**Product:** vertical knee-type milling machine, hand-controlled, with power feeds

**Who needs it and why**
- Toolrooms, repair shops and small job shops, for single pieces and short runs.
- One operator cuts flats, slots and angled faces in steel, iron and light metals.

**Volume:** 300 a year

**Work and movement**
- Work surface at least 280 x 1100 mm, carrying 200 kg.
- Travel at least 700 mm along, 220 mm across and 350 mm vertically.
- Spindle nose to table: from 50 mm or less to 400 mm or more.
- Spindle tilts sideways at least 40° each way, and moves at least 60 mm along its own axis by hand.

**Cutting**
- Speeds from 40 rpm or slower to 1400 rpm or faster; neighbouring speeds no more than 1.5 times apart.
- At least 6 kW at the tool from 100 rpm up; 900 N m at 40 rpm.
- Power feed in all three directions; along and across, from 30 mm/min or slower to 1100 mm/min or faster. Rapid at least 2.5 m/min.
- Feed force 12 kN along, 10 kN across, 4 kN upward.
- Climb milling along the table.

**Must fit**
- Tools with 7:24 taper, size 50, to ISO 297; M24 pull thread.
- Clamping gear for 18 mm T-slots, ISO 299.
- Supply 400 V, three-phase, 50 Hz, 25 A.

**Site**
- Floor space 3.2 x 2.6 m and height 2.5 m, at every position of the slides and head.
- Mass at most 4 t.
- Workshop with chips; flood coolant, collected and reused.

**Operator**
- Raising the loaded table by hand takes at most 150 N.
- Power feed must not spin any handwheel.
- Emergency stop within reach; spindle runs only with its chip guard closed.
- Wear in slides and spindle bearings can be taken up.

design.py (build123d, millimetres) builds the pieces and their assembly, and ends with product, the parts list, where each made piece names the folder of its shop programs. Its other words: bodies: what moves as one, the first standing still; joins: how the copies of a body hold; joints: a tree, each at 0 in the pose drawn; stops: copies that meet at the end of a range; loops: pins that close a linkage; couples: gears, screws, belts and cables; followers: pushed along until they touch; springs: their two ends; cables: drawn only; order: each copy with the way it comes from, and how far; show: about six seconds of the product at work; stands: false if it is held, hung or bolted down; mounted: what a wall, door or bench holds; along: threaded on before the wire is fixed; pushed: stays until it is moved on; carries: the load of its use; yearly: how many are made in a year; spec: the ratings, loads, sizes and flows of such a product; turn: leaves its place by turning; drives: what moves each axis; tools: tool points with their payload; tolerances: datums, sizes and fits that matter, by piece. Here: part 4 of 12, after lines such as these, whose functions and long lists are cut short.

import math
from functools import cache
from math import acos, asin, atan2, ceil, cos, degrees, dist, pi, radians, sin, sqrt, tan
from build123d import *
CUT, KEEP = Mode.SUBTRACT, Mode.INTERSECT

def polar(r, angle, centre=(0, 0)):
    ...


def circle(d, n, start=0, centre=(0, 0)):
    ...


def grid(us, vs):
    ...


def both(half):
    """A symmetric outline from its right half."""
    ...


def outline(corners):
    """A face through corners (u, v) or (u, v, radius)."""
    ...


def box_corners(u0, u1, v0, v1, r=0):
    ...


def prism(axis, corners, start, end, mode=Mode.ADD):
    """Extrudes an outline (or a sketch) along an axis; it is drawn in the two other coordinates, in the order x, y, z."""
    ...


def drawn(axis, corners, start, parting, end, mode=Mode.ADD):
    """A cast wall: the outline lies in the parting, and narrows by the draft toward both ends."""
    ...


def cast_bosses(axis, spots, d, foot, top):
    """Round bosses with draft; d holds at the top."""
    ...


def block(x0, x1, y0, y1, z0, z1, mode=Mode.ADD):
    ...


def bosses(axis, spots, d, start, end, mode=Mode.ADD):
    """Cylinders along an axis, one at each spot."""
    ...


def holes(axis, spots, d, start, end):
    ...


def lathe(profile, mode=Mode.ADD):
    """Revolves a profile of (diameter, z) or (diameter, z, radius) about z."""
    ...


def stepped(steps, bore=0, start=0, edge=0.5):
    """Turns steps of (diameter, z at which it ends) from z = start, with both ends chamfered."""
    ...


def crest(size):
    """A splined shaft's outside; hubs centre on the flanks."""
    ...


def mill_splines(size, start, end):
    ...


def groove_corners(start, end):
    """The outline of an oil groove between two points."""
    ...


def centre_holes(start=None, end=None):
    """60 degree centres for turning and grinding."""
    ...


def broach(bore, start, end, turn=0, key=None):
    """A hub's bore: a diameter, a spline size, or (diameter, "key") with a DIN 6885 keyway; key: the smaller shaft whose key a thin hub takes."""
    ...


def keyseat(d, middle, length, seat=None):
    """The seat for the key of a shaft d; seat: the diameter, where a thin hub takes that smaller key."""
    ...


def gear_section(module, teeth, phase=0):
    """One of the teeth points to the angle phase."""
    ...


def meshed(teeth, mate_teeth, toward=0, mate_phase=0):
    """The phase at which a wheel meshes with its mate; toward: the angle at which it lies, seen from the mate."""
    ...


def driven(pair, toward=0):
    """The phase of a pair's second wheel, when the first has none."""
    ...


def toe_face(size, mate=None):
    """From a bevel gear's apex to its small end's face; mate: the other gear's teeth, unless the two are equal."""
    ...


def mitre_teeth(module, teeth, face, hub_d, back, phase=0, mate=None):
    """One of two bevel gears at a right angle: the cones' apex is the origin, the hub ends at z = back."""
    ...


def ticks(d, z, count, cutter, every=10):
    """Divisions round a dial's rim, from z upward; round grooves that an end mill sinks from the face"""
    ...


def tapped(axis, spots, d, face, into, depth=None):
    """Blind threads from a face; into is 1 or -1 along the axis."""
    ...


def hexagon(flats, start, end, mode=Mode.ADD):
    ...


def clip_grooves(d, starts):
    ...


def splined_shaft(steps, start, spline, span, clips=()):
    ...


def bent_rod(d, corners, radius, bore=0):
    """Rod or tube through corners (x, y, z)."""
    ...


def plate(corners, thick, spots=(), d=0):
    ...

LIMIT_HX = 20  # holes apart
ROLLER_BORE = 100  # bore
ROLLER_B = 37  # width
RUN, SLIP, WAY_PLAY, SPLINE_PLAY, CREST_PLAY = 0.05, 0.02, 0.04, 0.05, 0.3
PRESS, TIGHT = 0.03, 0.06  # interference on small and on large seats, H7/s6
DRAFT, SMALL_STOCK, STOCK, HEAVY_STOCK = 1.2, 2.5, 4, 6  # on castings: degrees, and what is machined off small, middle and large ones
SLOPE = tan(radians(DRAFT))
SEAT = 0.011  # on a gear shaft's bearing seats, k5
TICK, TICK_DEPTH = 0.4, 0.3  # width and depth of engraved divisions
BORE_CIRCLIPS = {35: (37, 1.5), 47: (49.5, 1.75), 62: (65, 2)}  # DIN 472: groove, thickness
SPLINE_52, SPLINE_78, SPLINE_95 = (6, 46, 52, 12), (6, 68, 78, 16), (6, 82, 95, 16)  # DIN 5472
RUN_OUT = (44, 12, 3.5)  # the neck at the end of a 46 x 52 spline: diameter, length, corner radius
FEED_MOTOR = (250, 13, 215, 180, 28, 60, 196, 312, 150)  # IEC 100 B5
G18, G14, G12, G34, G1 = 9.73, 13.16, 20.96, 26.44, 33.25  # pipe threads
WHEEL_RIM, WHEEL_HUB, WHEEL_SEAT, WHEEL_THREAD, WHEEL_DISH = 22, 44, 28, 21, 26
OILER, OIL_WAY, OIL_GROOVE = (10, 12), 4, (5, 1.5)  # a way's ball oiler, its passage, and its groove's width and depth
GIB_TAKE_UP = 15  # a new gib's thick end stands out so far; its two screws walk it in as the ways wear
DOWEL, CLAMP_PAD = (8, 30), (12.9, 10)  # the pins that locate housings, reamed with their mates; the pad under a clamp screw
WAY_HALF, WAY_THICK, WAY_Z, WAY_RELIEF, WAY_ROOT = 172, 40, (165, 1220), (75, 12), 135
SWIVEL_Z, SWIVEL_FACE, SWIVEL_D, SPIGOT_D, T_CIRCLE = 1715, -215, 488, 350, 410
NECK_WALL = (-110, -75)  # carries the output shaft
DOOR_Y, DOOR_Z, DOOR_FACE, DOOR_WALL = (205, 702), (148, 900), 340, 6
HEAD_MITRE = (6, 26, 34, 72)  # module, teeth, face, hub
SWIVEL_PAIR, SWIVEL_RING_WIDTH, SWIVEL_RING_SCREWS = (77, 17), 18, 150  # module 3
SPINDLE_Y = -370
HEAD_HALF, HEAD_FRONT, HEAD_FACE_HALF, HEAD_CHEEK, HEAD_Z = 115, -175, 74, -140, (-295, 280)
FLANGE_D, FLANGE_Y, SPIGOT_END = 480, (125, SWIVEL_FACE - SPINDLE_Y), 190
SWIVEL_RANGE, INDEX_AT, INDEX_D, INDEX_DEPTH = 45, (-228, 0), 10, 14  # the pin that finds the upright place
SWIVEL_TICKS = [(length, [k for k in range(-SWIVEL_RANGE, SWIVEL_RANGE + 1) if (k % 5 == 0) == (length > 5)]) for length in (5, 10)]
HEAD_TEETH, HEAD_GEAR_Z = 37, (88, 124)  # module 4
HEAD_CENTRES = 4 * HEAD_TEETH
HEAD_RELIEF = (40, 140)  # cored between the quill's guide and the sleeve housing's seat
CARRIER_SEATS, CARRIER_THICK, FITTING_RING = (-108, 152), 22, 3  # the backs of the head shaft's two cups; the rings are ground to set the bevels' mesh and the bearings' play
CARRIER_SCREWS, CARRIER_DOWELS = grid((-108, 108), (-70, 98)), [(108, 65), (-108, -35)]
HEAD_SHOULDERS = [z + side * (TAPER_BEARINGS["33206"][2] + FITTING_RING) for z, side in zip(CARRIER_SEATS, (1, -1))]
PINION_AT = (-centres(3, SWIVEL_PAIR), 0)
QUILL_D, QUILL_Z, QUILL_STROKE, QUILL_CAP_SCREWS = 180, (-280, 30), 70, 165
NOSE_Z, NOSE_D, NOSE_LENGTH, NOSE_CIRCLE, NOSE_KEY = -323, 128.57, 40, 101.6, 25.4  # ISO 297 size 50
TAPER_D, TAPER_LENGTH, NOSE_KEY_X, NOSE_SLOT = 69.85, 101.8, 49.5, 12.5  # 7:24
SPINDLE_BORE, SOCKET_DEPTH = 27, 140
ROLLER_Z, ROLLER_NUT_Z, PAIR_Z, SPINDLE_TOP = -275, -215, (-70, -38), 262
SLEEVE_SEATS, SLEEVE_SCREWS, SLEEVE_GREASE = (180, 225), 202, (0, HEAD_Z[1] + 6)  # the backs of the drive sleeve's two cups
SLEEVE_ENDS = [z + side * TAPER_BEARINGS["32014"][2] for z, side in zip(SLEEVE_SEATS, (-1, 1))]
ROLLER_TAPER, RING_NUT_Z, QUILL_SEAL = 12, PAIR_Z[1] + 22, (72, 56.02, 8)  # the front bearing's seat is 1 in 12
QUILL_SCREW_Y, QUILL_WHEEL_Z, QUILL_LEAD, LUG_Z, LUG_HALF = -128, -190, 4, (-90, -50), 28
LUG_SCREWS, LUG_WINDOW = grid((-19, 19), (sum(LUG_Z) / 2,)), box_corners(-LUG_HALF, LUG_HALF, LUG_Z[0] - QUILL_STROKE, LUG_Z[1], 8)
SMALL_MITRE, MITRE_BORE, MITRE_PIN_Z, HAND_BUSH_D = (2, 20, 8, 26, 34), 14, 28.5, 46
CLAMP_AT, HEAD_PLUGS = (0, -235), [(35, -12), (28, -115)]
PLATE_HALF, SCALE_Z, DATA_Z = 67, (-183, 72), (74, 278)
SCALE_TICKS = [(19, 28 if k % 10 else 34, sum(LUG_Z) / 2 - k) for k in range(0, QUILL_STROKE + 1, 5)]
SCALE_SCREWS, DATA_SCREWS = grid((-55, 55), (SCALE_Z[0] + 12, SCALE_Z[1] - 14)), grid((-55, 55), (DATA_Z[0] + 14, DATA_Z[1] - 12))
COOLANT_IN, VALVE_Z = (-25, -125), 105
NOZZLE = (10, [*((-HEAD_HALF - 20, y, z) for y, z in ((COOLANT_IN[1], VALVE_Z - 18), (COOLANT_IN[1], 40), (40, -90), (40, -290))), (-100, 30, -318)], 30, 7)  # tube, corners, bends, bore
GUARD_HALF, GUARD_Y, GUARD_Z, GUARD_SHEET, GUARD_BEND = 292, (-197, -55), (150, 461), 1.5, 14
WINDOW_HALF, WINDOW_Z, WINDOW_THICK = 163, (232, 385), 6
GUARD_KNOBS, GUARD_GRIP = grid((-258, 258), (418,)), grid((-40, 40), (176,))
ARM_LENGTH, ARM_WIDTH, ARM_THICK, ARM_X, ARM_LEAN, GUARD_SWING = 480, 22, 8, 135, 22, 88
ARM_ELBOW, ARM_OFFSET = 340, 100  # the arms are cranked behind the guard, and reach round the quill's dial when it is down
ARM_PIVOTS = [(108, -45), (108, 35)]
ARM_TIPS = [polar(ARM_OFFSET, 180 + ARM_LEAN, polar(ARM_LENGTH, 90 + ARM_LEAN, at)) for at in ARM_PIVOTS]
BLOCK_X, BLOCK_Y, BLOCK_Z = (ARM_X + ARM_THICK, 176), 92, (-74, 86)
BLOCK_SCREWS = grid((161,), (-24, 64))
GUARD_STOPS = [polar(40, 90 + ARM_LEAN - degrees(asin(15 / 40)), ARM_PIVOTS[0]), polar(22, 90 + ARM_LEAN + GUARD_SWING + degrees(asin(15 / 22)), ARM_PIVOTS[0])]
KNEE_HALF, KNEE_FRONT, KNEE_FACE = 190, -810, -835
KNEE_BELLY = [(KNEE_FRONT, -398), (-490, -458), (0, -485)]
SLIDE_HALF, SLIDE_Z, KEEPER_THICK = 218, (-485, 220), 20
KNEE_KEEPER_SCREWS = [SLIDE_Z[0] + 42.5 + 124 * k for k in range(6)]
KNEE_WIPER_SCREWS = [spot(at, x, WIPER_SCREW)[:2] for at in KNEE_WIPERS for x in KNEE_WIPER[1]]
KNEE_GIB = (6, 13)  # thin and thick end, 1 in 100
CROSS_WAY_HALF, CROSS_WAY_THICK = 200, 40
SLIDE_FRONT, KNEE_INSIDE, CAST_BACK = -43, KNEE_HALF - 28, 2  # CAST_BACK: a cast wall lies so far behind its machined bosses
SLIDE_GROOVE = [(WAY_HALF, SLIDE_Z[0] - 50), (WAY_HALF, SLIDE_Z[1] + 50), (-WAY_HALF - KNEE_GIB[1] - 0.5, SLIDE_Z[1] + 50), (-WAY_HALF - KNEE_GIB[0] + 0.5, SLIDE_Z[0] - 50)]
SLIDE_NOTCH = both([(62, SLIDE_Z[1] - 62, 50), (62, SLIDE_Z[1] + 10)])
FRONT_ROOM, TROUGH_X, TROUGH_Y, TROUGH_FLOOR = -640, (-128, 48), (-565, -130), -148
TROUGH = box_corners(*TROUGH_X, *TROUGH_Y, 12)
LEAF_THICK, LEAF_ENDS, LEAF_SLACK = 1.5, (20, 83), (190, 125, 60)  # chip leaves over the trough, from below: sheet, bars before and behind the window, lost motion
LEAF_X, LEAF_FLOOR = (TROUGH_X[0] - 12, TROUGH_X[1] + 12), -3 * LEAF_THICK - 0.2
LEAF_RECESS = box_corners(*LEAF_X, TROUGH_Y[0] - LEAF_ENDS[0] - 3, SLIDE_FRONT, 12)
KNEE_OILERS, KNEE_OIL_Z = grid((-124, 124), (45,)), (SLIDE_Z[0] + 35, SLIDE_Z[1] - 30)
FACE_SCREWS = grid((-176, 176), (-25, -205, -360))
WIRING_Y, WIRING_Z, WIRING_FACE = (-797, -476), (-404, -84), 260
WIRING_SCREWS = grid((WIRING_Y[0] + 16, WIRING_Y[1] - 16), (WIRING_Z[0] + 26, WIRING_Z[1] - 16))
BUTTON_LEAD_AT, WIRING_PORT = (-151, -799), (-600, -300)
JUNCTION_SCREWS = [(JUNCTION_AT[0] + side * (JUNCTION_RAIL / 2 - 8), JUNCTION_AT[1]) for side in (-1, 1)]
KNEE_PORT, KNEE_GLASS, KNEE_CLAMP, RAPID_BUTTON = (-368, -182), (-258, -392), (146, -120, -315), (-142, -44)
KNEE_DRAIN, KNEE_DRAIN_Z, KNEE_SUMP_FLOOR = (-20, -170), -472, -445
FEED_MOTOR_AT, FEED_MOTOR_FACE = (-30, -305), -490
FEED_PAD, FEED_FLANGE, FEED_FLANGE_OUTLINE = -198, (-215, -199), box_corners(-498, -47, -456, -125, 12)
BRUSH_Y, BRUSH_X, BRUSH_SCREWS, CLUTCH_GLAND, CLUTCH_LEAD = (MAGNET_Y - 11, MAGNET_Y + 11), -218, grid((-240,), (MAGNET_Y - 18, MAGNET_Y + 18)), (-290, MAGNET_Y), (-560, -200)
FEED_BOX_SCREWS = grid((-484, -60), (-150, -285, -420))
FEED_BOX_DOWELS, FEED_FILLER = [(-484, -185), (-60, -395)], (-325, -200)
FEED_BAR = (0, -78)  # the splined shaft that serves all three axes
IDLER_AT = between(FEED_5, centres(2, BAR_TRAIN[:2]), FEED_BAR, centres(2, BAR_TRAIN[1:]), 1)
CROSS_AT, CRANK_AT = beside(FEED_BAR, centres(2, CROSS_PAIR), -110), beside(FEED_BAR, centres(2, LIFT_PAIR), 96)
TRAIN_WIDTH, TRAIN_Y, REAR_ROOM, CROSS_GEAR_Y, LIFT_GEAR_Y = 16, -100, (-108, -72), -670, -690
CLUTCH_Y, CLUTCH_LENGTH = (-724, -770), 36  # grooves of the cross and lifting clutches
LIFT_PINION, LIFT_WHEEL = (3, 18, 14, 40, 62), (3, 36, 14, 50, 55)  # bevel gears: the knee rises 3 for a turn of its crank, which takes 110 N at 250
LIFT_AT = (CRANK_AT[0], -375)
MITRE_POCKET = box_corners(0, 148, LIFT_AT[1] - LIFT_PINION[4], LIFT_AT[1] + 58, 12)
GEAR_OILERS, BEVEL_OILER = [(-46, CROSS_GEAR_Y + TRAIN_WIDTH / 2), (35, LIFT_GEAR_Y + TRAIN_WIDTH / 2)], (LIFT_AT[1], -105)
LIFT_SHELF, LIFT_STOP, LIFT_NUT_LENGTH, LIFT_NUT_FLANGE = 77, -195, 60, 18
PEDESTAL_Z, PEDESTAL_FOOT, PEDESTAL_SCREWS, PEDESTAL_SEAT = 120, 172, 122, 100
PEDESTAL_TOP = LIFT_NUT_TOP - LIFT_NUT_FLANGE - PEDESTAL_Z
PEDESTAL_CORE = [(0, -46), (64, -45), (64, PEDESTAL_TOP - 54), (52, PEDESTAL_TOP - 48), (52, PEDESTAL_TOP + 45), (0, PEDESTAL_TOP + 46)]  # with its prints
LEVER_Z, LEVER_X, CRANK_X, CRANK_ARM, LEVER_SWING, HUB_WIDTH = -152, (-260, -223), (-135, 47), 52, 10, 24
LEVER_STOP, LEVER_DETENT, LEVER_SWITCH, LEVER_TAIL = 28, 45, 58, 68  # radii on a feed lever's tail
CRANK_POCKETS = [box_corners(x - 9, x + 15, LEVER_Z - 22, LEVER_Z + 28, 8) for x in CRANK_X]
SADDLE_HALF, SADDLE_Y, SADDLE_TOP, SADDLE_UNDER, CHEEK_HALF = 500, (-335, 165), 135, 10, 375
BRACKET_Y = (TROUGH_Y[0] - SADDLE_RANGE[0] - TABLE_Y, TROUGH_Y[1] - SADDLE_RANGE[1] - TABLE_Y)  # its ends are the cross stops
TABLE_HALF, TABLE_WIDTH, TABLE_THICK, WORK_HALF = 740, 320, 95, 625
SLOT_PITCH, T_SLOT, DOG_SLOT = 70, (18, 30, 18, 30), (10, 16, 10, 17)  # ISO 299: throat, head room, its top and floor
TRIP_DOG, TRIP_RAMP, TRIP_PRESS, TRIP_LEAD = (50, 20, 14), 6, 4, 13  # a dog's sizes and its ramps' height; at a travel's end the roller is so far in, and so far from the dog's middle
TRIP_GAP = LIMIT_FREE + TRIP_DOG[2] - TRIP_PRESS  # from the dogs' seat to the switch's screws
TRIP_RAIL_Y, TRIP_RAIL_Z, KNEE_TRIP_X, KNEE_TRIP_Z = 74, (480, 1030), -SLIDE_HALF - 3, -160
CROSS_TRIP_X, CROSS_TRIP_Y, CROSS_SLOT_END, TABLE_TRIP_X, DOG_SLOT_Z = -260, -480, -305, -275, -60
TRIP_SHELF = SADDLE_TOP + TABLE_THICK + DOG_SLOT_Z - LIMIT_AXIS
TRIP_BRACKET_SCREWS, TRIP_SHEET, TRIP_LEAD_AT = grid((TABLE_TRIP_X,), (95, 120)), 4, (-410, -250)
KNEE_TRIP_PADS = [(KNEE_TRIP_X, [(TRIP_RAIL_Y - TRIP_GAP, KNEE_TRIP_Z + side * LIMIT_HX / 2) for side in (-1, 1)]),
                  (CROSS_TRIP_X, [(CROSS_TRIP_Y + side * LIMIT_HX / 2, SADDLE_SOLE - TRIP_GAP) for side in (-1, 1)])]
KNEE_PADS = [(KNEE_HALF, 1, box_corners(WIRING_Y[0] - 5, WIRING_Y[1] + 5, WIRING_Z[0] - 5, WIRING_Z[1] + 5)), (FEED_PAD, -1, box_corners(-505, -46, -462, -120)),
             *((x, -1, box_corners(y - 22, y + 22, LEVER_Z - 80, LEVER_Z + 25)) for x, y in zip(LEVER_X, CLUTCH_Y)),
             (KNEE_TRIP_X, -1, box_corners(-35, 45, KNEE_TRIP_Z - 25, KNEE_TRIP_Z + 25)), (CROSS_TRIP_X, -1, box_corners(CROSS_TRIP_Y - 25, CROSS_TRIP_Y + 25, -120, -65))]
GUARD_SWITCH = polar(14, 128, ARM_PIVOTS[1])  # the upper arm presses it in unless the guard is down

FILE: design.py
# ================================================================ swivel head
def head_rooms():
    """The cored quill bore with the pockets in its corners, the quill feed's rooms and the gear room"""
    low, high, side, rear = HEAD_Z[0] + 20, HEAD_Z[1] - 28, HEAD_HALF - 22, FLANGE_Y[0] - 12
    with BuildPart() as rooms:
        bosses("z", [(0, 0)], QUILL_D - 2 * STOCK, HEAD_Z[0], HEAD_Z[1] + STOCK)
        for out, rib, start, end in ((-1, 38, low, VALVE_Z - 18), (-1, 38, VALVE_Z + 18, high), (1, 38, low, QUILL_WHEEL_Z - 36), (1, 46, QUILL_WHEEL_Z + 36, -56), (1, 20, -38, high)):
            prism("z", [(out * x, y, 8) for x, y in ((rib, -60), (rib, HEAD_FRONT + 25), (66, HEAD_FRONT + 25), (side, -126), (side, -72), (66, -44))], start, end)
        for out in (-1, 1):
            for start, end in ((low, -135), (175, high)):
                prism("z", [(out * x, y, 8) for x, y in ((20, 60), (20, rear), (side, rear), (side, 72), (66, 44))], start, end)
        bosses("z", [(0, 0)], QUILL_D + 2 * STOCK, *HEAD_RELIEF)
        bosses("z", [(0, QUILL_SCREW_Y)], HAND_BUSH_D - STOCK, HEAD_Z[0], QUILL_WHEEL_Z + 20)
        bosses("x", [(QUILL_SCREW_Y, QUILL_WHEEL_Z)], HAND_BUSH_D - 2 * STOCK, 0, HEAD_HALF)
        prism("y", box_corners(STOCK - LUG_HALF, LUG_HALF - STOCK, LUG_Z[0] - QUILL_STROKE + STOCK, LUG_Z[1] - STOCK, 8), HEAD_FRONT, -80)
        prism("y", both([(88, -120, 12), (88, 134, 12), (52, 163, 12)]), 103, SPIGOT_END + STOCK)
        prism("y", box_corners(-84, 84, *HEAD_RELIEF, 8), 0, 110)
    return rooms.part


def head_casting():
    """The outside, with stock on the top, the flange, the spigot and the nuts' seats."""
    rear = FLANGE_Y[0]
    with BuildPart() as head:
        prism("z", both([(HEAD_FACE_HALF, HEAD_FRONT, 12), (HEAD_HALF, HEAD_CHEEK, 20), (HEAD_HALF, rear)]), HEAD_Z[0], HEAD_Z[1] + STOCK)
        fillet([e for e in head.edges().group_by(Axis.Z)[0] if e.center().Y < rear - 1], 8)
        bosses("y", [(0, 0)], FLANGE_D + 2 * STOCK, rear, FLANGE_Y[1] + STOCK)
        bosses("y", [(0, 0)], SPIGOT_D + 2 * STOCK, FLANGE_Y[1], SPIGOT_END + STOCK)
        bosses("y", circle(T_CIRCLE, 4, 45), 34, rear - SMALL_STOCK, rear)
        cast_bosses("x", [CLAMP_AT], 40, -HEAD_HALF, -HEAD_HALF - 15)
    return head.part


def swivel_tick(d, degree):
    """The section of a vee in a rim; 0 lies on the left."""
    return [polar(d / 2 - 0.5, 180 + degree), *(polar(d / 2 + 1, 180 + degree + side) for side in (-0.3, 0.3))]


def make_head():
    rear = FLANGE_Y[0]
    with BuildPart() as head:
        add(head_casting())
        add(head_rooms(), mode=CUT)
        block(-FLANGE_D, FLANGE_D, HEAD_FRONT, SPIGOT_END, *HEAD_Z, KEEP)
        with BuildPart(mode=CUT):
            bosses("y", [(0, 0)], FLANGE_D + 4 * STOCK, rear, SPIGOT_END)
            holes("y", [(0, 0)], FLANGE_D, *FLANGE_Y)
            holes("y", [(0, 0)], SPIGOT_D - RUN, rear, SPIGOT_END)
        holes("y", circle(T_CIRCLE, 4, 45), 36, rear - SMALL_STOCK, rear)
        holes("z", [(0, 0)], QUILL_D, *HEAD_Z)
        # degree scale and index hole
        for length, degrees_marked in SWIVEL_TICKS:
            prism("y", Sketch([outline(swivel_tick(FLANGE_D, degree)) for degree in degrees_marked]), FLANGE_Y[1] - length, FLANGE_Y[1], CUT)
        holes("y", [INDEX_AT], INDEX_D, *FLANGE_Y)
        tapped("y", CARRIER_SCREWS, 12, SPIGOT_END, -1)
        holes("y", CARRIER_DOWELS, 12, SPIGOT_END - 23, SPIGOT_END)
        holes("y", circle(T_CIRCLE, 4, 45), 17.5, *FLANGE_Y)
        holes("y", [(T_CIRCLE / 2, 18)], 10, *FLANGE_Y)
        tapped("y", BLOCK_SCREWS, 10, rear, 1, 22)
        holes("y", [PINION_AT], 20, rear, SPIGOT_END)
        tapped("z", circle(SLEEVE_SCREWS, 4, 45), 8, HEAD_Z[1], -1)
        # quill feed and clamp
        prism("y", LUG_WINDOW, HEAD_FRONT, -80, CUT)
        holes("z", [(0, QUILL_SCREW_Y)], HAND_BUSH_D + 4, HEAD_Z[0], QUILL_WHEEL_Z + 24)
        holes("z", [(0, QUILL_SCREW_Y)], 22, QUILL_WHEEL_Z, LUG_Z[0])
        holes("x", [(QUILL_SCREW_Y, QUILL_WHEEL_Z)], HAND_BUSH_D, 0, HEAD_HALF)
        holes("x", [CLAMP_AT], 13, -HEAD_HALF, 0)
        tapped("x", [CLAMP_AT], 16, -HEAD_HALF - 15, 1, 30)
        holes("x", HEAD_PLUGS, G34, HEAD_HALF - 15, HEAD_HALF)
        holes("x", HEAD_PLUGS, 8, 70, HEAD_HALF)
        tapped("y", SCALE_SCREWS + DATA_SCREWS, 5, HEAD_FRONT, 1)
        # coolant passage
        holes("z", [COOLANT_IN], 10, VALVE_Z - 6, HEAD_Z[1])
        holes("x", [(COOLANT_IN[1], VALVE_Z)], 9, -HEAD_HALF, COOLANT_IN[0])
        tapped("z", [COOLANT_IN], G14, HEAD_Z[1], -1, 15)
        tapped("x", [(COOLANT_IN[1], VALVE_Z)], G14, -HEAD_HALF, 1, 15)
    return head.part


def make_index_pin():
    """z = 0 lies on the head's flange."""
    with BuildPart() as pin:
        stepped([(INDEX_D - SLIP, 0), (20, 4), (14, 12), (20, 22)], start=FLANGE_Y[0] - FLANGE_Y[1] - INDEX_DEPTH, edge=1)
    return pin.part


def carrier_casting():
    """A frame with two bearing lugs, parted at its back."""
    low, high = CARRIER_SEATS
    front, back = SPIGOT_END - SMALL_STOCK, SPIGOT_END + CARRIER_THICK
    with BuildPart() as carrier:
        for z0, z1 in ((low - 8, low + 20), (high - 23, high + 7)):
            drawn("y", box_corners(-45, 45, z0, z1), HEAD_CENTRES - 42, back, back)
        prism("z", both([(41.5, HEAD_CENTRES - 42, 40), (44, back)]), low - 8, high + 7, KEEP)
        with BuildPart():
            drawn("y", both([(90, low - 9, 8), (123, -90, 8), (123, 114, 8), (58, high + 7.5, 8)]), front, back, back)
            drawn("y", box_corners(-86, 86, low + 21, high - 24, 6), front, front, back, CUT)
    return carrier.part


def make_bevel_carrier():
    low, high = CARRIER_SEATS
    groove, thick = BORE_CIRCLIPS[62]
    with BuildPart() as carrier:
        add(carrier_casting())
        for side in (-1, 1):
            block(side * 50, side * 125, SPIGOT_END - STOCK, SPIGOT_END, low - 10, high + 30, CUT)
        holes("z", [(0, HEAD_CENTRES)], 62, low - 10, high + 30)
        for z, out in ((low, -1), (high, 1)):
            holes("z", [(0, HEAD_CENTRES)], groove, z, z + out * (thick + 0.1))
        holes("y", CARRIER_SCREWS, 13.5, SPIGOT_END, SPIGOT_END + CARRIER_THICK)
        holes("y", CARRIER_DOWELS, 12, SPIGOT_END, SPIGOT_END + CARRIER_THICK)
    return carrier.part


def make_head_shaft():
    (low, high), seat = HEAD_SHOULDERS, toe_face(HEAD_MITRE)
    return splined_shaft([(30 + SEAT, low), (RUN_OUT[0], seat - 10), (56, seat), (crest(SPLINE_52), high), (30 + SEAT, CARRIER_SEATS[1])], CARRIER_SEATS[0], SPLINE_52, (seat - 10, high))


def make_head_fitting_ring():
    with BuildPart() as ring:
        lathe(box_corners(30.1, 56, 0, FITTING_RING))
    return ring.part


def make_drive_sleeve():
    with BuildPart() as drive:
        prism("z", gear_section(4, HEAD_TEETH, meshed(HEAD_TEETH, HEAD_TEETH, -90)), *HEAD_GEAR_Z)
        stepped([(80, SLEEVE_ENDS[0]), (70 + SEAT, SLEEVE_ENDS[1] - 3), (70, SLEEVE_ENDS[1] + 20)], start=HEAD_GEAR_Z[0])
        broach(SPLINE_52, HEAD_GEAR_Z[0], 190)
        holes("z", [(0, 0)], 56, 190, HEAD_Z[1])
    return drive.part


def make_sleeve_housing():
    low, high = SLEEVE_SEATS
    with BuildPart() as housing:
        stepped([(QUILL_D - 0.02, HEAD_Z[1]), (222, HEAD_Z[1] + 12)], 98, start=low - 30, edge=2)
        holes("z", [(0, 0)], 110, low - 30, low)
        holes("x", [SLEEVE_GREASE], 5, -111, 0)
        tapped("x", [SLEEVE_GREASE], 6, -111, 1, 10)
        holes("z", [(0, 0)], 110, high, HEAD_Z[1] + 12)
        holes("z", circle(SLEEVE_SCREWS, 4, 45), 9, HEAD_Z[1], HEAD_Z[1] + 12)
    return housing.part


def make_head_cap():
    with BuildPart() as cap:
        lathe([(150, 0), (222, 0), (222, 8), (182, 8), (176, 24, 5), (56, 24), (56, 16), (150, 16)])
        holes("z", circle(SLEEVE_SCREWS, 4, 45), 9, 0, 8)
    return cap.part


def make_quill():
    bottom, top = QUILL_Z
    with BuildPart() as quill:
        stepped([(QUILL_D - 0.03, top)], 112, start=bottom, edge=1)
        holes("z", [(0, 0)], 150, bottom, ROLLER_Z + 37)
        holes("z", [(0, 0)], 138, bottom, PAIR_Z[0] - 25)
        holes("z", [(0, 0)], 125, PAIR_Z[0], top)
        holes("z", [(0, 0)], 130, PAIR_Z[1] + 24, top)
        holes("z", [(0, 0)], 131, PAIR_Z[1] + 20, PAIR_Z[1] + 24)  # the thread's relief
        holes("x", HEAD_PLUGS, 5, 0, QUILL_D)  # grease from the head's plugs, with the quill up
        block(-LUG_HALF, LUG_HALF, -QUILL_D, 2 - QUILL_D / 2, *LUG_Z, CUT)
        tapped("y", LUG_SCREWS, 8, -QUILL_D / 2, 1, 20)
        tapped("z", circle(QUILL_CAP_SCREWS, 6), 6, bottom, 1)
    return quill.part


def make_quill_cap():
    with BuildPart() as cap:
        lathe([(NOSE_D + 0.6, -20), (QUILL_D - 6, -20), (QUILL_D - 1, -17), (QUILL_D - 1, 0), (150 - RUN, 0), (150 - RUN, 5), (138, 5), (138, -2), (NOSE_D + 0.6, -2)])
        for z in (-16, -9):  # labyrinth grooves
            lathe(box_corners(NOSE_D, NOSE_D + 7, z, z + 3), CUT)
        holes("z", circle(QUILL_CAP_SCREWS, 6), 6.6, -20, 0)
        holes("z", circle(QUILL_CAP_SCREWS, 6), 11, -20, -12)
    return cap.part


def make_spindle():
    small, shoulder = TAPER_D - TAPER_LENGTH * 7 / 24, NOSE_Z + NOSE_LENGTH
    with BuildPart() as spindle:
        stepped([(NOSE_D, NOSE_Z + NOSE_LENGTH), (100, ROLLER_NUT_Z + 24), (90, PAIR_Z[0]), (80, PAIR_Z[1] + 42), (56, HEAD_GEAR_Z[0] - 30), (44, HEAD_GEAR_Z[0] - 15), (crest(SPLINE_52), SPINDLE_TOP)], SPINDLE_BORE, start=NOSE_Z, edge=1)
        lathe([(90, shoulder), (ROLLER_BORE + (ROLLER_Z + ROLLER_B - shoulder) / ROLLER_TAPER, shoulder), (ROLLER_BORE, ROLLER_Z + ROLLER_B), (90, ROLLER_Z + ROLLER_B)])
        lathe([(0, NOSE_Z), (TAPER_D, NOSE_Z), (small, NOSE_Z + TAPER_LENGTH), (small, NOSE_Z + SOCKET_DEPTH), (0, NOSE_Z + SOCKET_DEPTH)], CUT)
        mill_splines(SPLINE_52, HEAD_GEAR_Z[0] - 15, SPINDLE_TOP)
        block(-NOSE_D, NOSE_D, -NOSE_KEY / 2, NOSE_KEY / 2, NOSE_Z, NOSE_Z + NOSE_SLOT, CUT)
        tapped("z", circle(NOSE_CIRCLE, 4, 45), 16, NOSE_Z, 1, 28)
        tapped("z", circle(2 * NOSE_KEY_X, 2), 10, NOSE_Z + NOSE_SLOT, 1, 18)
    return spindle.part


def make_drive_key():
    with BuildPart() as key:
        Box(26, NOSE_KEY - 0.02, 25)
        chamfer(key.edges().filter_by(Axis.Z), 1.5)
        holes("z", [(0, 0)], 11, -12.5, 12.5)
        holes("z", [(0, 0)], 17, -12.5, 0.5)
    return key.part


def make_drawbar():
    with BuildPart() as bar:
        stepped([(24, SPINDLE_TOP - 30), (26.9, SPINDLE_TOP), (46, SPINDLE_TOP + 14)], start=NOSE_Z + 90, edge=1.5)
        centre_holes(NOSE_Z + 90)
        hexagon(27, SPINDLE_TOP + 14, SPINDLE_TOP + 56)
    return bar.part


def make_quill_ring_nut():
    """Clamps the rear bearings, and shuts the quill's top with its seal; grease passes through the holes in its nose."""
    top = QUILL_Z[1] - RING_NUT_Z
    with BuildPart() as nut:
        stepped([(124, 8), (130, top)], QUILL_SEAL[0] - 8)
        holes("z", [(0, 0)], 110, 0, top - 14)
        holes("z", [(0, 0)], QUILL_SEAL[0], top - QUILL_SEAL[2], top)
        holes("x", [(0, 4)], 4, -65, 65)
        holes("z", circle(100, 4), 6, top - 8, top)
    return nut.part


def make_quill_nut():
    """Screwed to the quill: carries the feed thread, keeps the quill from turning and ends its stroke."""
    seat = 2 - QUILL_D / 2
    with BuildPart() as nut:
        prism("y", box_corners(RUN - LUG_HALF, LUG_HALF - RUN, *LUG_Z, 8.5), HEAD_FRONT + 4, seat)
        holes("z", [(0, QUILL_SCREW_Y)], 20, *LUG_Z)
        holes("y", LUG_SCREWS, 9, HEAD_FRONT, seat)
        holes("y", LUG_SCREWS, 14, HEAD_FRONT, seat - 56)
        holes("y", [(0, sum(LUG_Z) / 2)], 8, HEAD_FRONT, HEAD_FRONT + 20)
    return nut.part


def make_quill_pointer():
    with BuildPart() as pointer:
        stepped([(8 + PRESS, 3), (34, 9), (16, 14)], start=-18)
        ticks(34, 2, 2, 1, 1)
    return pointer.part


QUILL_BUSH = (SMALL_MITRE[4], QUILL_WHEEL_Z - HEAD_Z[0] - 20)
QUILL_NUT_SEAT = QUILL_BUSH[1] + 0.15  # leaves the screw its end play


def make_quill_screw():
    """Tr20x4; z runs down from the mitre gears' apex."""
    with BuildPart() as screw:
        stepped([(20, toe_face(SMALL_MITRE)), (MITRE_BORE - 0.02, QUILL_NUT_SEAT), (9.4, QUILL_BUSH[1] + 3), (12, QUILL_BUSH[1] + 18)], start=QUILL_WHEEL_Z - LUG_Z[1] + 2)
        centre_holes(QUILL_WHEEL_Z - LUG_Z[1] + 2)
        holes("x", [(0, MITRE_PIN_Z)], 4, -10, 10)
    return screw.part


def make_small_mitre_gear():
    with BuildPart() as gear:
        mitre_teeth(*SMALL_MITRE)
        holes("z", [(0, 0)], MITRE_BORE, 0, SMALL_MITRE[4])
        holes("x", [(0, MITRE_PIN_Z)], 4, -15, 15)
    return gear.part


def wheel_shaft(seat):
    """From a small mitre gear's apex out to a handwheel whose hub starts at seat."""
    with BuildPart() as shaft:
        stepped([(MITRE_BORE - 0.02, SMALL_MITRE[4]), (22 - RUN, seat), (18 - 0.02, seat + WHEEL_SEAT - 0.5), (9.4, seat + WHEEL_SEAT + 2.5), (12, seat + WHEEL_SEAT + WHEEL_THREAD)], start=toe_face(SMALL_MITRE))
        holes("x", [(0, MITRE_PIN_Z)], 4, -10, 10)
        keyseat(18, seat + WHEEL_SEAT / 2, 20)
    return shaft.part


def wheel_bush(face, flange, thick=7):
    with BuildPart() as bush:
        stepped([(HAND_BUSH_D + TIGHT, face), (flange, face + thick)], 22, start=SMALL_MITRE[4] + RUN)
        ticks(flange, face + thick - 7, 1, 1, 1)
    return bush.part


def make_wheel_handle():
    with BuildPart() as handle:
        lathe([(0, -14), (8, -14), (10, -13), (10, -2.5), (7.7, -2.5), (7.7, 0), (17, 0), (17, 5), (12, 14, 15), (25, 62, 50), (16, 82, 5), (0, 82)])
    return handle.part


def clamp_lever():
    """Its tip is z = 0."""
    with BuildPart() as lever:
        stepped([(12, 4), (16, 36), (30, 68)], edge=1)
        prism("y", [(0, 48), (108, 76, 4), (105, 88, 4), (0, 66)], -8, 8)
    return lever.part


def make_swivel_pinion():
    teeth = NECK_WALL[0] - SWIVEL_RING_WIDTH - SPINDLE_Y
    with BuildPart() as pinion:
        stepped([(16, FLANGE_Y[0] - 6), (20 - RUN, SPIGOT_END), (30, teeth + 1)], start=FLANGE_Y[0] - 30)
        hexagon(17, FLANGE_Y[0] - 30, FLANGE_Y[0] - 5)
        prism("z", gear_section(3, SWIVEL_PAIR[1], driven(SWIVEL_PAIR, -90)), teeth, teeth + SWIVEL_RING_WIDTH - 1)
        clip_grooves(20, [FLANGE_Y[0] - 1.25])
    return pinion.part


def make_quill_scale():
    top = sum(LUG_Z) / 2
    with BuildPart() as scale_plate:
        prism("y", box_corners(-PLATE_HALF, PLATE_HALF, *SCALE_Z, 4), -2, 0)
        prism("y", box_corners(-5, 5, top - QUILL_STROKE - 20, top + 8, 4), -2, 0, CUT)
        holes("y", SCALE_SCREWS, 5.5, -2, 0)
        for start, end, z in SCALE_TICKS:
            block(start, end, -2, TICK_DEPTH - 2, z - TICK / 2, z + TICK / 2, CUT)
    return scale_plate.part


def make_data_plate():
    with BuildPart() as data:
        prism("y", box_corners(-PLATE_HALF, PLATE_HALF, *DATA_Z, 4), -2, 0)
        holes("y", DATA_SCREWS, 5.5, -2, 0)
    return data.part


def valve_body():
    """Angle cock: in along z, out along +x."""
    with BuildPart() as body:
        stepped([(G14, 0), (26, 34)], start=-12)
        bosses("x", [(0, 20)], 18, 0, 32)
        holes("z", [(0, 0)], 8, -12, 8)
        holes("z", [(0, 0)], 16, 8, 34)
        holes("x", [(0, 20)], 7, 0, 18)
        holes("x", [(0, 20)], 10, 18, 32)
    return body.part


def valve_plug():
    with BuildPart() as plug:
        stepped([(15.95, 34.05), (22, 42)], start=8.05)
        block(-45, 0, -5, 5, 36, 42)
        holes("z", [(0, 0)], 8, 8, 25)
        holes("x", [(0, 20)], 7, 0, 9)
    return plug.part


def make_coolant_nozzle():
    return bent_rod(*NOZZLE)


# ================================================================ chip guard
def make_guard():
    front, rear = GUARD_Y
    t = GUARD_SHEET
    with BuildPart() as guard:
        prism("z", both([(GUARD_HALF, front, GUARD_BEND + t), (GUARD_HALF, rear), (GUARD_HALF - t, rear), (GUARD_HALF - t, front + t, GUARD_BEND)]), *GUARD_Z)
        prism("y", box_corners(-WINDOW_HALF, WINDOW_HALF, *WINDOW_Z, 5), front, front + t, CUT)
        holes("y", GUARD_KNOBS, 9, front, front + t)
        holes("y", GUARD_GRIP, 5.5, front, front + t)
    return guard.part


def make_guard_window():
    with BuildPart() as pane:
        prism("y", box_corners(-WINDOW_HALF - 14, WINDOW_HALF + 14, WINDOW_Z[0] - 14, WINDOW_Z[1] + 12, 6), 0, WINDOW_THICK)
    return pane.part


def make_guard_bar():
    z = GUARD_KNOBS[0][1]
    with BuildPart() as bar:
        block(20 - GUARD_HALF, GUARD_HALF - 20, 0, 8, z - 15, z + 15)
        holes("y", GUARD_KNOBS, 8, 0, 8)
    return bar.part


def make_guard_lug():
    """Welded to the bar: the parallelogram's upright link."""
    (y, low), (_, high) = ARM_TIPS
    front, z = GUARD_Y[0] + GUARD_SHEET + 8, GUARD_KNOBS[0][1]
    with BuildPart() as lug:
        prism("x", [(front, low - 14, 8), (y + 14, low - 14, 8), (y + 14, high + 14, 8), (front, high + 14, 8)], 0, 6)
        holes("x", ARM_TIPS, 10.1, 0, 6)
    return lug.part


def make_guard_arm():
    tip, half = (ARM_LENGTH, ARM_OFFSET), ARM_WIDTH / 2
    crank = degrees(atan2(ARM_OFFSET, ARM_LENGTH - ARM_ELBOW))
    shift = half * tan(radians(crank / 2))
    with BuildPart() as arm:
        prism("z", [(0, -half), (ARM_ELBOW + shift, -half, 40 + half), polar(half, crank - 90, tip), polar(half, crank + 90, tip), (ARM_ELBOW - shift, half, 40 - half), (0, half)], 0, ARM_THICK)
        bosses("z", [(0, 0), tip], ARM_WIDTH, 0, ARM_THICK)
        holes("z", [(0, 0), tip], 10.1, 0, ARM_THICK)
    return arm.part


def make_guard_block():
    with BuildPart() as pivot:
        block(*BLOCK_X, BLOCK_Y, FLANGE_Y[0], *BLOCK_Z)
        chamfer(pivot.edges().filter_by(Axis.Z), 1.5)
        holes("x", ARM_PIVOTS, 10.1, *BLOCK_X)
        holes("x", GUARD_STOPS, DOWEL[0], BLOCK_X[0], BLOCK_X[0] + 22)
        holes("x", [GUARD_SWITCH], 8, *BLOCK_X)
        holes("y", BLOCK_SCREWS, 11, BLOCK_Y, FLANGE_Y[0])
        holes("y", BLOCK_SCREWS, 18, BLOCK_Y, BLOCK_Y + 11)
    return pivot.part


def guard_knob():
    with BuildPart() as knob:
        lathe([(0, -10), (8, -10), (8, 0), (16, 0), (16, 10), (32, 13), (32, 24, 5), (0, 24)])
    return knob.part

def guard_grip():
    with BuildPart() as grip:
        prism("y", both([(33, 0), (49, 0), (49, 28, 9)]), -10, 10)
        prism("y", both([(32, -1), (32, 18, 5)]), -10, 10, CUT)
        tapped("z", [(x, 0) for x, _ in GUARD_GRIP], 5, 0, 1)
    return grip.part


# ================================================================ knee
def knee_casting():
    """The outside, with stock on ways, front and pads; it is parted at x = 0."""
    lean, (low, top) = SLIDE_HALF * SLOPE, SLIDE_Z
    stock, left = 2 * STOCK, lambda corners, face, foot=-KNEE_HALF: drawn("x", corners, face - STOCK, foot, foot)
    with BuildPart() as knee:
        drawn("x", [(KNEE_FRONT - stock, stock), (KNEE_FRONT - stock, KNEE_BELLY[0][1] - lean), *((y, z - lean) for y, z in KNEE_BELLY[1:]), (0, stock)], -KNEE_HALF, 0, KNEE_HALF)
        drawn("x", box_corners(KNEE_FRONT - stock, 0, -CROSS_WAY_THICK - stock, stock), -CROSS_WAY_HALF - STOCK, 0, CROSS_WAY_HALF + STOCK)
        drawn("x", [(SLIDE_FRONT - 6, low - stock), (WAY_THICK + stock, low - stock), (WAY_THICK + stock, top + stock), (-29, top + stock), (SLIDE_FRONT - 6, 60)], -SLIDE_HALF, 0, SLIDE_HALF)
        # pads for the wiring cover, the feed box, the two feed levers and the limit switches
        drawn("x", box_corners(*WIRING_Y, KNEE_BELLY[0][1], WIRING_Z[1], 12), KNEE_HALF, KNEE_HALF, KNEE_HALF + STOCK)
        left(FEED_FLANGE_OUTLINE, FEED_PAD)
        for x, y in zip(LEVER_X, CLUTCH_Y):
            left(box_corners(y - 20, y + 20, LEVER_Z - LEVER_TAIL - 4, LEVER_Z + 20, 16), x)
        left(box_corners(-30, 38, KNEE_TRIP_Z - 18, KNEE_TRIP_Z + 18, 5), KNEE_TRIP_X, -SLIDE_HALF)
        left(box_corners(CROSS_TRIP_Y - 19, CROSS_TRIP_Y + 19, -114, -71, 5), CROSS_TRIP_X)
    return knee.part


def knee_rooms():
    """What the cores leave hollow, with stock on the bosses inside"""
    side, front, bay, out = KNEE_INSIDE, KNEE_FRONT - 15, FEED_MOTOR_FACE + CAST_BACK, 15
    with BuildPart() as rooms:
        # clutch room, with the bosses of its shafts and levers
        prism("y", box_corners(-side, side, -170, -16, 10), front, FRONT_ROOM + CAST_BACK)
        holes("y", [CROSS_AT, CRANK_AT], 64, FRONT_ROOM - STOCK, FRONT_ROOM + CAST_BACK)
        block(-side, CRANK_X[0] - 9 + STOCK, CLUTCH_Y[0] - 18, CLUTCH_Y[0] + 18, -171, LEVER_Z + 14, CUT)
        block(13, CRANK_X[1] - 9 + STOCK, CLUTCH_Y[1] - 18, CLUTCH_Y[1] + 18, -171, LEVER_Z + 18, CUT)
        # motor bay, with the motor's pad and a duct to the conduit's port
        prism("x", [(front, -186), (-600, -186), (-580, -170), (bay, -170), (bay, -490), (front, -490)], -side, side)
        prism("y", box_corners(*(at + half for at in FEED_MOTOR_AT for half in (-108, 108)), 30), FEED_MOTOR_FACE - STOCK, bay, CUT)
        prism("y", box_corners(148, 172, -225, -168, 6), bay - 20, KNEE_PORT[0] + 16)
        # trough, with the lifting mitres' pocket and a side bay
        prism("z", box_corners(TROUGH_X[0] + STOCK, TROUGH_X[1] - STOCK, TROUGH_Y[0] + STOCK, TROUGH_Y[1] - STOCK, 12), TROUGH_FLOOR + STOCK, out)
        prism("z", box_corners(STOCK, MITRE_POCKET[2][0] - STOCK, MITRE_POCKET[0][1] + STOCK, MITRE_POCKET[2][1] - STOCK, 12), CRANK_AT[1] - LIFT_WHEEL[4] + STOCK, out)
        prism("x", box_corners(TROUGH_Y[0] + 2 * STOCK, -465, TROUGH_FLOOR + 12, -45, 15), 0, side)
        # feed room, the output wheel's recess through which the trough drains, the rear gear room and the sump
        prism("y", box_corners(FEED_PAD - out, 20, KNEE_SUMP_FLOOR, -164, 10), FEED_MOTOR_FACE + 22, REAR_ROOM[1])
        prism("y", box_corners(FEED_PAD - out, -100, -180, -140, 10), -323, -291)
        prism("y", box_corners(-140, 52, -320, -26, 10), *REAR_ROOM)
        prism("z", box_corners(68, side, -305, -50, 15), -442, -50)
        prism("x", box_corners(-290, -95, -442, -200, 15), 15, 75)
        block(KNEE_CLAMP[0] - 20, KNEE_HALF, KNEE_CLAMP[1] - 22, -45, KNEE_CLAMP[2] - 22, KNEE_CLAMP[2] + 22, CUT)
        # the pedestal's well and the slide's groove
        bosses("z", [LIFT_AT], 100 - 2 * HEAVY_STOCK, SLIDE_Z[0] - out, LIFT_STOP - HEAVY_STOCK)
        prism("z", box_corners(STOCK - WAY_HALF, WAY_HALF - STOCK, STOCK, WAY_THICK + 2 * out, 6), SLIDE_Z[0] - out, SLIDE_Z[1] + out)
    return rooms.part


def cross_way_edge(side):
    """What is milled off beside and under one of the knee's ways."""
    return [(side * (CROSS_WAY_HALF + x), z) for x, z in ((0, 10), (10, 10), (10, -CROSS_WAY_THICK - 24), (-24, -CROSS_WAY_THICK - 24), (-24, -CROSS_WAY_THICK), (0, -CROSS_WAY_THICK))]


def make_knee():
    side, (low, top), wide = KNEE_INSIDE, SLIDE_Z, 2 * SLIDE_HALF
    with BuildPart() as knee:
        add(knee_casting())
        add(knee_rooms(), mode=CUT)
        # cross ways, trough and pads
        block(-wide, wide, KNEE_FRONT, WAY_THICK + WAY_PLAY, low, top, KEEP)
        block(-wide, wide, KNEE_FRONT, SLIDE_FRONT, 0, top, CUT)
        for s in (-1, 1):
            prism("y", cross_way_edge(s), KNEE_FRONT, SLIDE_FRONT, CUT)
        for corners, floor in ((LEAF_RECESS, LEAF_FLOOR), (TROUGH, TROUGH_FLOOR), (MITRE_POCKET, CRANK_AT[1] - LIFT_WHEEL[4])):
            prism("z", corners, floor, 0, CUT)
        for face, out, corners in KNEE_PADS:
            prism("x", corners, *sorted((face, face + out * 2 * STOCK)), CUT)
        # the slide that grips the column's ways
        prism("y", SLIDE_GROOVE, 0, 2 * WAY_THICK, CUT)
        prism("y", SLIDE_NOTCH, SLIDE_FRONT, 0, CUT)
        tapped("y", grid((18 - SLIDE_HALF, SLIDE_HALF - 18), KNEE_KEEPER_SCREWS), 12, WAY_THICK + WAY_PLAY, -1)
        tapped("z", KNEE_WIPER_SCREWS, 5, top, -1)
        for z, thick, into in zip(SLIDE_Z, KNEE_GIB, (1, -1)):
            tapped("z", [(-WAY_HALF - thick - 10, WAY_THICK / 2)], 10, z, into, 32)
        holes("y", KNEE_OILERS, OILER[0], SLIDE_FRONT, SLIDE_FRONT + OILER[1])
        holes("y", KNEE_OILERS, OIL_WAY, SLIDE_FRONT, 0)
        for x, _ in KNEE_OILERS:
            prism("y", groove_corners(*grid((x,), KNEE_OIL_Z)), -OIL_GROOVE[1], 0, CUT)
        # lifting screw
        holes("z", [LIFT_AT], 100, low, LIFT_STOP)
        holes("z", [LIFT_AT], 52, LIFT_STOP, CRANK_AT[1] - LIFT_SHELF)
        holes("z", [LIFT_AT], 38, LIFT_STOP, CRANK_AT[1])
        # cross screw, crank shaft, feed bar, idler and motor
        holes("y", [CROSS_AT, CRANK_AT], 70, FRONT_ROOM - STOCK, FRONT_ROOM)
        holes("y", [CROSS_AT], 38, FRONT_ROOM, TROUGH_Y[0])
        holes("y", [CROSS_AT], 52, FRONT_ROOM, FRONT_ROOM + 16)
        holes("y", [CROSS_AT], 52, TROUGH_Y[0] - 16, 0)
        holes("y", [CRANK_AT], 32, FRONT_ROOM, LIFT_AT[1])
        holes("y", [FEED_BAR], 28, FRONT_ROOM, REAR_ROOM[1] + 25)
        holes("y", [IDLER_AT], 25, REAR_ROOM[1], 0)
        block(1 - side, side - 1, FEED_MOTOR_FACE - STOCK, FEED_MOTOR_FACE, -430, -180, CUT)
        holes("y", [FEED_MOTOR_AT], FEED_MOTOR[3], FEED_MOTOR_FACE, FEED_MOTOR_FACE + 5)  # IEC 100 B5
        holes("y", [FEED_MOTOR_AT], 70, FEED_MOTOR_FACE, FEED_MOTOR_FACE + 22)
        tapped("y", circle(FEED_MOTOR[2], 4, 45, FEED_MOTOR_AT), 12, FEED_MOTOR_FACE, 1, 22)
        # the two feed levers
        for x, y, end, pocket in zip(LEVER_X, CLUTCH_Y, CRANK_X, CRANK_POCKETS):
            prism("y", pocket, KNEE_FRONT, y + 20, CUT)
            holes("x", [(y, LEVER_Z)], 16, x, end)
            holes("x", [(y, LEVER_Z - LEVER_STOP)], 6, x, x + 10)
            tapped("x", grid((y,), (LEVER_Z - LEVER_DETENT, LEVER_Z - LEVER_SWITCH)), 8, x, 1, 22)
            holes("x", [(y, LEVER_Z - LEVER_SWITCH)], 6.8, x, -side)
        # covers, switches and leads
        tapped("y", FACE_SCREWS, 10, KNEE_FRONT, 1)
        tapped("x", FEED_BOX_SCREWS, 10, FEED_PAD, 1, 28)
        for face, spots in KNEE_TRIP_PADS:
            tapped("x", spots, 4, face, 1, 12)
        holes("x", [CLUTCH_LEAD], 20, -KNEE_HALF, -side)
        tapped("x", WIRING_SCREWS, 6, KNEE_HALF, -1, 18)
        tapped("x", JUNCTION_SCREWS, 5, KNEE_HALF, -1)
        holes("x", [WIRING_PORT], 60, side, KNEE_HALF)
        holes("x", [KNEE_PORT], 25, side, KNEE_HALF)
        holes("z", [BUTTON_LEAD_AT], 8, -186, -160)
        holes("x", [KNEE_GLASS], G34, side, KNEE_HALF)
        holes("x", FEED_BOX_DOWELS, DOWEL[0], FEED_PAD, FEED_PAD + DOWEL[1] / 2)
        # oil for the gears that lie above the pump's jet, and the sump's drain
        holes("z", GEAR_OILERS, OILER[0], -OILER[1] - 0.5, 0)
        holes("z", GEAR_OILERS, OIL_WAY, -20, 0)
        holes("x", [BEVEL_OILER], OILER[0], KNEE_HALF - OILER[1], KNEE_HALF)
        holes("x", [BEVEL_OILER], OIL_WAY, LIFT_AT[0], KNEE_HALF)
        holes("z", [KNEE_DRAIN], 40, low, KNEE_DRAIN_Z)
        holes("z", [KNEE_DRAIN], G34, low, KNEE_SUMP_FLOOR)
        # clamp: a coned screw drives a rod against the way
        x, y, z = KNEE_CLAMP
        holes("x", [(y, z)], 20, x - 10, KNEE_HALF)
        holes("y", [(x, z)], 16, y, 0)
    return knee.part


def chip_leaf(slack):
    """Slides in the knee's top; the cross bracket stands in its window and takes it along."""
    front = TROUGH_Y[0]
    rear = front + BRACKET_Y[1] - BRACKET_Y[0] + slack + 1
    with BuildPart() as leaf:
        prism("z", box_corners(LEAF_X[0] + 0.15, LEAF_X[1] - 0.15, front - LEAF_ENDS[0], rear + LEAF_ENDS[1], 12), 0, LEAF_THICK)
        prism("z", box_corners(*TROUGH_X, front - 1, rear, 8), 0, LEAF_THICK, CUT)
    return leaf.part


def make_lower_chip_leaf():
    return chip_leaf(LEAF_SLACK[0])


def make_middle_chip_leaf():
    return chip_leaf(LEAF_SLACK[1])


def make_upper_chip_leaf():
    return chip_leaf(LEAF_SLACK[2])


def make_trip_dog():
    """Stands on z = 0 with its tongue in a T-slot along x; both ramps rise at 30 degrees."""
    length, width, height = TRIP_DOG
    with BuildPart() as dog:
        prism("y", both([(length / 2, 0), (length / 2, height - TRIP_RAMP), (length / 2 - TRIP_RAMP / tan(radians(30)), height)]), -width / 2, width / 2)
        block(-length / 2, length / 2, RUN - DOG_SLOT[0] / 2, DOG_SLOT[0] / 2 - RUN, -3, 0)
        holes("z", [(0, 0)], 8.4, -3, height)
        holes("z", [(0, 0)], 14, 5, height)
    return dog.part


def make_trip_bracket():
    """Carries the table's limit switch behind the saddle."""
    rear, top, thick = SADDLE_Y[1], TRIP_SHELF, TRIP_SHEET
    with BuildPart() as bracket:
        prism("x", [(rear, 83), (rear + thick, 83), (rear + thick, top - thick, thick), (rear + 80, top - thick), (rear + 80, top), (rear, top, 2 * thick)], TABLE_TRIP_X - 18, TABLE_TRIP_X + 18)
        holes("y", TRIP_BRACKET_SCREWS, 6.6, rear, rear + thick)
        holes("z", [(TABLE_TRIP_X + side * LIMIT_HX / 2, TABLE_WIDTH / 2 + TRIP_GAP) for side in (-1, 1)], 4, top - thick, top)
    return bracket.part


def make_knee_keeper():
    middle = sum(SLIDE_Z) / 2
    return plate(box_corners(SLIDE_Z[0] - middle, SLIDE_Z[1] - middle, -60, 18), KEEPER_THICK, [(z - middle, 0) for z in KNEE_KEEPER_SCREWS], 13.5)


def gib_ends(thick, span):
    """A taper gib's (thickness, place) at its two ends, from those of its slide; the thick end is longer by the take-up."""
    more = GIB_TAKE_UP * abs(thick[1] - thick[0]) / (span[1] - span[0])
    return [(t + more, at + out * GIB_TAKE_UP) if t == max(thick) else (t, at) for t, at, out in zip(thick, span, (-1, 1))]


def gib_corners(thick, span):
    (first, start), (last, end) = gib_ends(thick, span)
    return [(-WAY_PLAY, start), (-WAY_PLAY, end), (-last, end), (-first, start)]


def make_knee_gib():
    with BuildPart() as gib:
        prism("y", gib_corners(KNEE_GIB, SLIDE_Z), 0, WAY_THICK)
    return gib.part


def make_gib_screw():
    with BuildPart() as screw:
        stepped([(10, -3), (7.7, 0), (28, 8)], start=-30)
        block(-15, 15, -1.25, 1.25, 5, 8, CUT)
    return screw.part


def face_cover_casting():
    """Parted at its joint face, with stock there and on the two bosses in front."""
    back, (low, high) = KNEE_FRONT + STOCK, (KNEE_BELLY[0][1] + 3, -3)
    with BuildPart() as cover:
        prism("z", both([(KNEE_HALF - 1, KNEE_FACE, 20), (KNEE_HALF, back)]), low, high)
        prism("x", [(back, low), (back, high), (KNEE_FACE, high - 1), (KNEE_FACE, low + 1)], -KNEE_HALF, KNEE_HALF, KEEP)
        cast_bosses("y", [CROSS_AT, CRANK_AT], 112, KNEE_FACE, KNEE_FACE - SMALL_STOCK)
        drawn("y", box_corners(-150, 150, -380, -195, 15), KNEE_FACE + 10, back, back, CUT)
    return cover.part


def make_knee_face_cover():
    with BuildPart() as cover:
        add(face_cover_casting())
        block(-SLIDE_HALF, SLIDE_HALF, KNEE_FACE, KNEE_FRONT, SLIDE_Z[0], 0, KEEP)
        holes("y", [CROSS_AT, CRANK_AT], 32, KNEE_FACE, KNEE_FRONT)
        holes("y", [FEED_BAR], 28, KNEE_FRONT - 20, KNEE_FRONT)
        holes("y", [RAPID_BUTTON], 22.3, KNEE_FACE, KNEE_FRONT)
        holes("y", [RAPID_BUTTON], 36, KNEE_FACE + DOOR_WALL, KNEE_FRONT)
        holes("y", FACE_SCREWS, 11, KNEE_FACE, KNEE_FRONT)
        holes("y", FACE_SCREWS, 17, KNEE_FACE, KNEE_FRONT - 10)
    return cover.part


def wiring_cover_casting():
    """Parted at its rim, which has stock."""
    (y0, y1), (z0, z1), depth, rim = WIRING_Y, WIRING_Z, WIRING_FACE - KNEE_HALF, -SMALL_STOCK
    with BuildPart() as cover:
        drawn("x", box_corners(y0, y1, z0, z1, 12), rim, rim, depth)
        fillet(cover.edges().group_by(Axis.X)[-1], 8)
        with BuildPart():
            drawn("x", box_corners(y0 + 10, y0 + 100, -360, -205), depth - 1, depth - 1, depth + 90)
            prism("y", [(depth - 1, -206), (depth + 88, -208, 6), (depth + 88, -236, 10), (depth - 1, -350)], y0, y1, KEEP)
        drawn("x", box_corners(y0 + 7, y1 - 7, z0 + 7, z1 - 7, 6), rim, rim, depth - 7, CUT)
        prism("y", [(depth - 8, -214), (depth + 81, -215), (depth + 81, -233), (depth - 8, -345)], y0 + 18, y0 + 92, CUT)
        for y, z in WIRING_SCREWS:
            spans = [(low + 3, at + 11) if at - low < high - at else (at - 11, high - 3) for at, (low, high) in ((y, WIRING_Y), (z, WIRING_Z))]
            drawn("x", box_corners(*spans[0], *spans[1], 8), rim, depth - 6, depth - 6)
    return cover.part


def make_wiring_cover():
    depth = WIRING_FACE - KNEE_HALF
    with BuildPart() as cover:
        add(wiring_cover_casting())
        split(bisect_by=Plane.YZ)
        holes("x", WIRING_SCREWS, 6.6, 0, depth)
        holes("x", WIRING_SCREWS, 11, depth - 12, depth)
    return cover.part


def pedestal_casting():
    """Parted through its axis; both ends have stock, with draft."""
    top, seat, lean = PEDESTAL_TOP + STOCK, PEDESTAL_SEAT + SMALL_STOCK, PEDESTAL_FOOT * SLOPE
    with BuildPart() as pedestal:
        lathe([(0, -2 * STOCK), (PEDESTAL_FOOT, -2 * STOCK), (PEDESTAL_FOOT, 38, 8), (156, 44), (156, 78, 4), (148, 80), (148, seat, 4), (90, seat + 6), (90, top + STOCK), (0, top + STOCK)])
        prism("y", [(0, -5), (PEDESTAL_FOOT, lean - 5), (PEDESTAL_FOOT, top - lean), (0, top), (-PEDESTAL_FOOT, top - lean), (-PEDESTAL_FOOT, lean - 5)], -PEDESTAL_FOOT, PEDESTAL_FOOT, KEEP)
        lathe(PEDESTAL_CORE, CUT)
    return pedestal.part
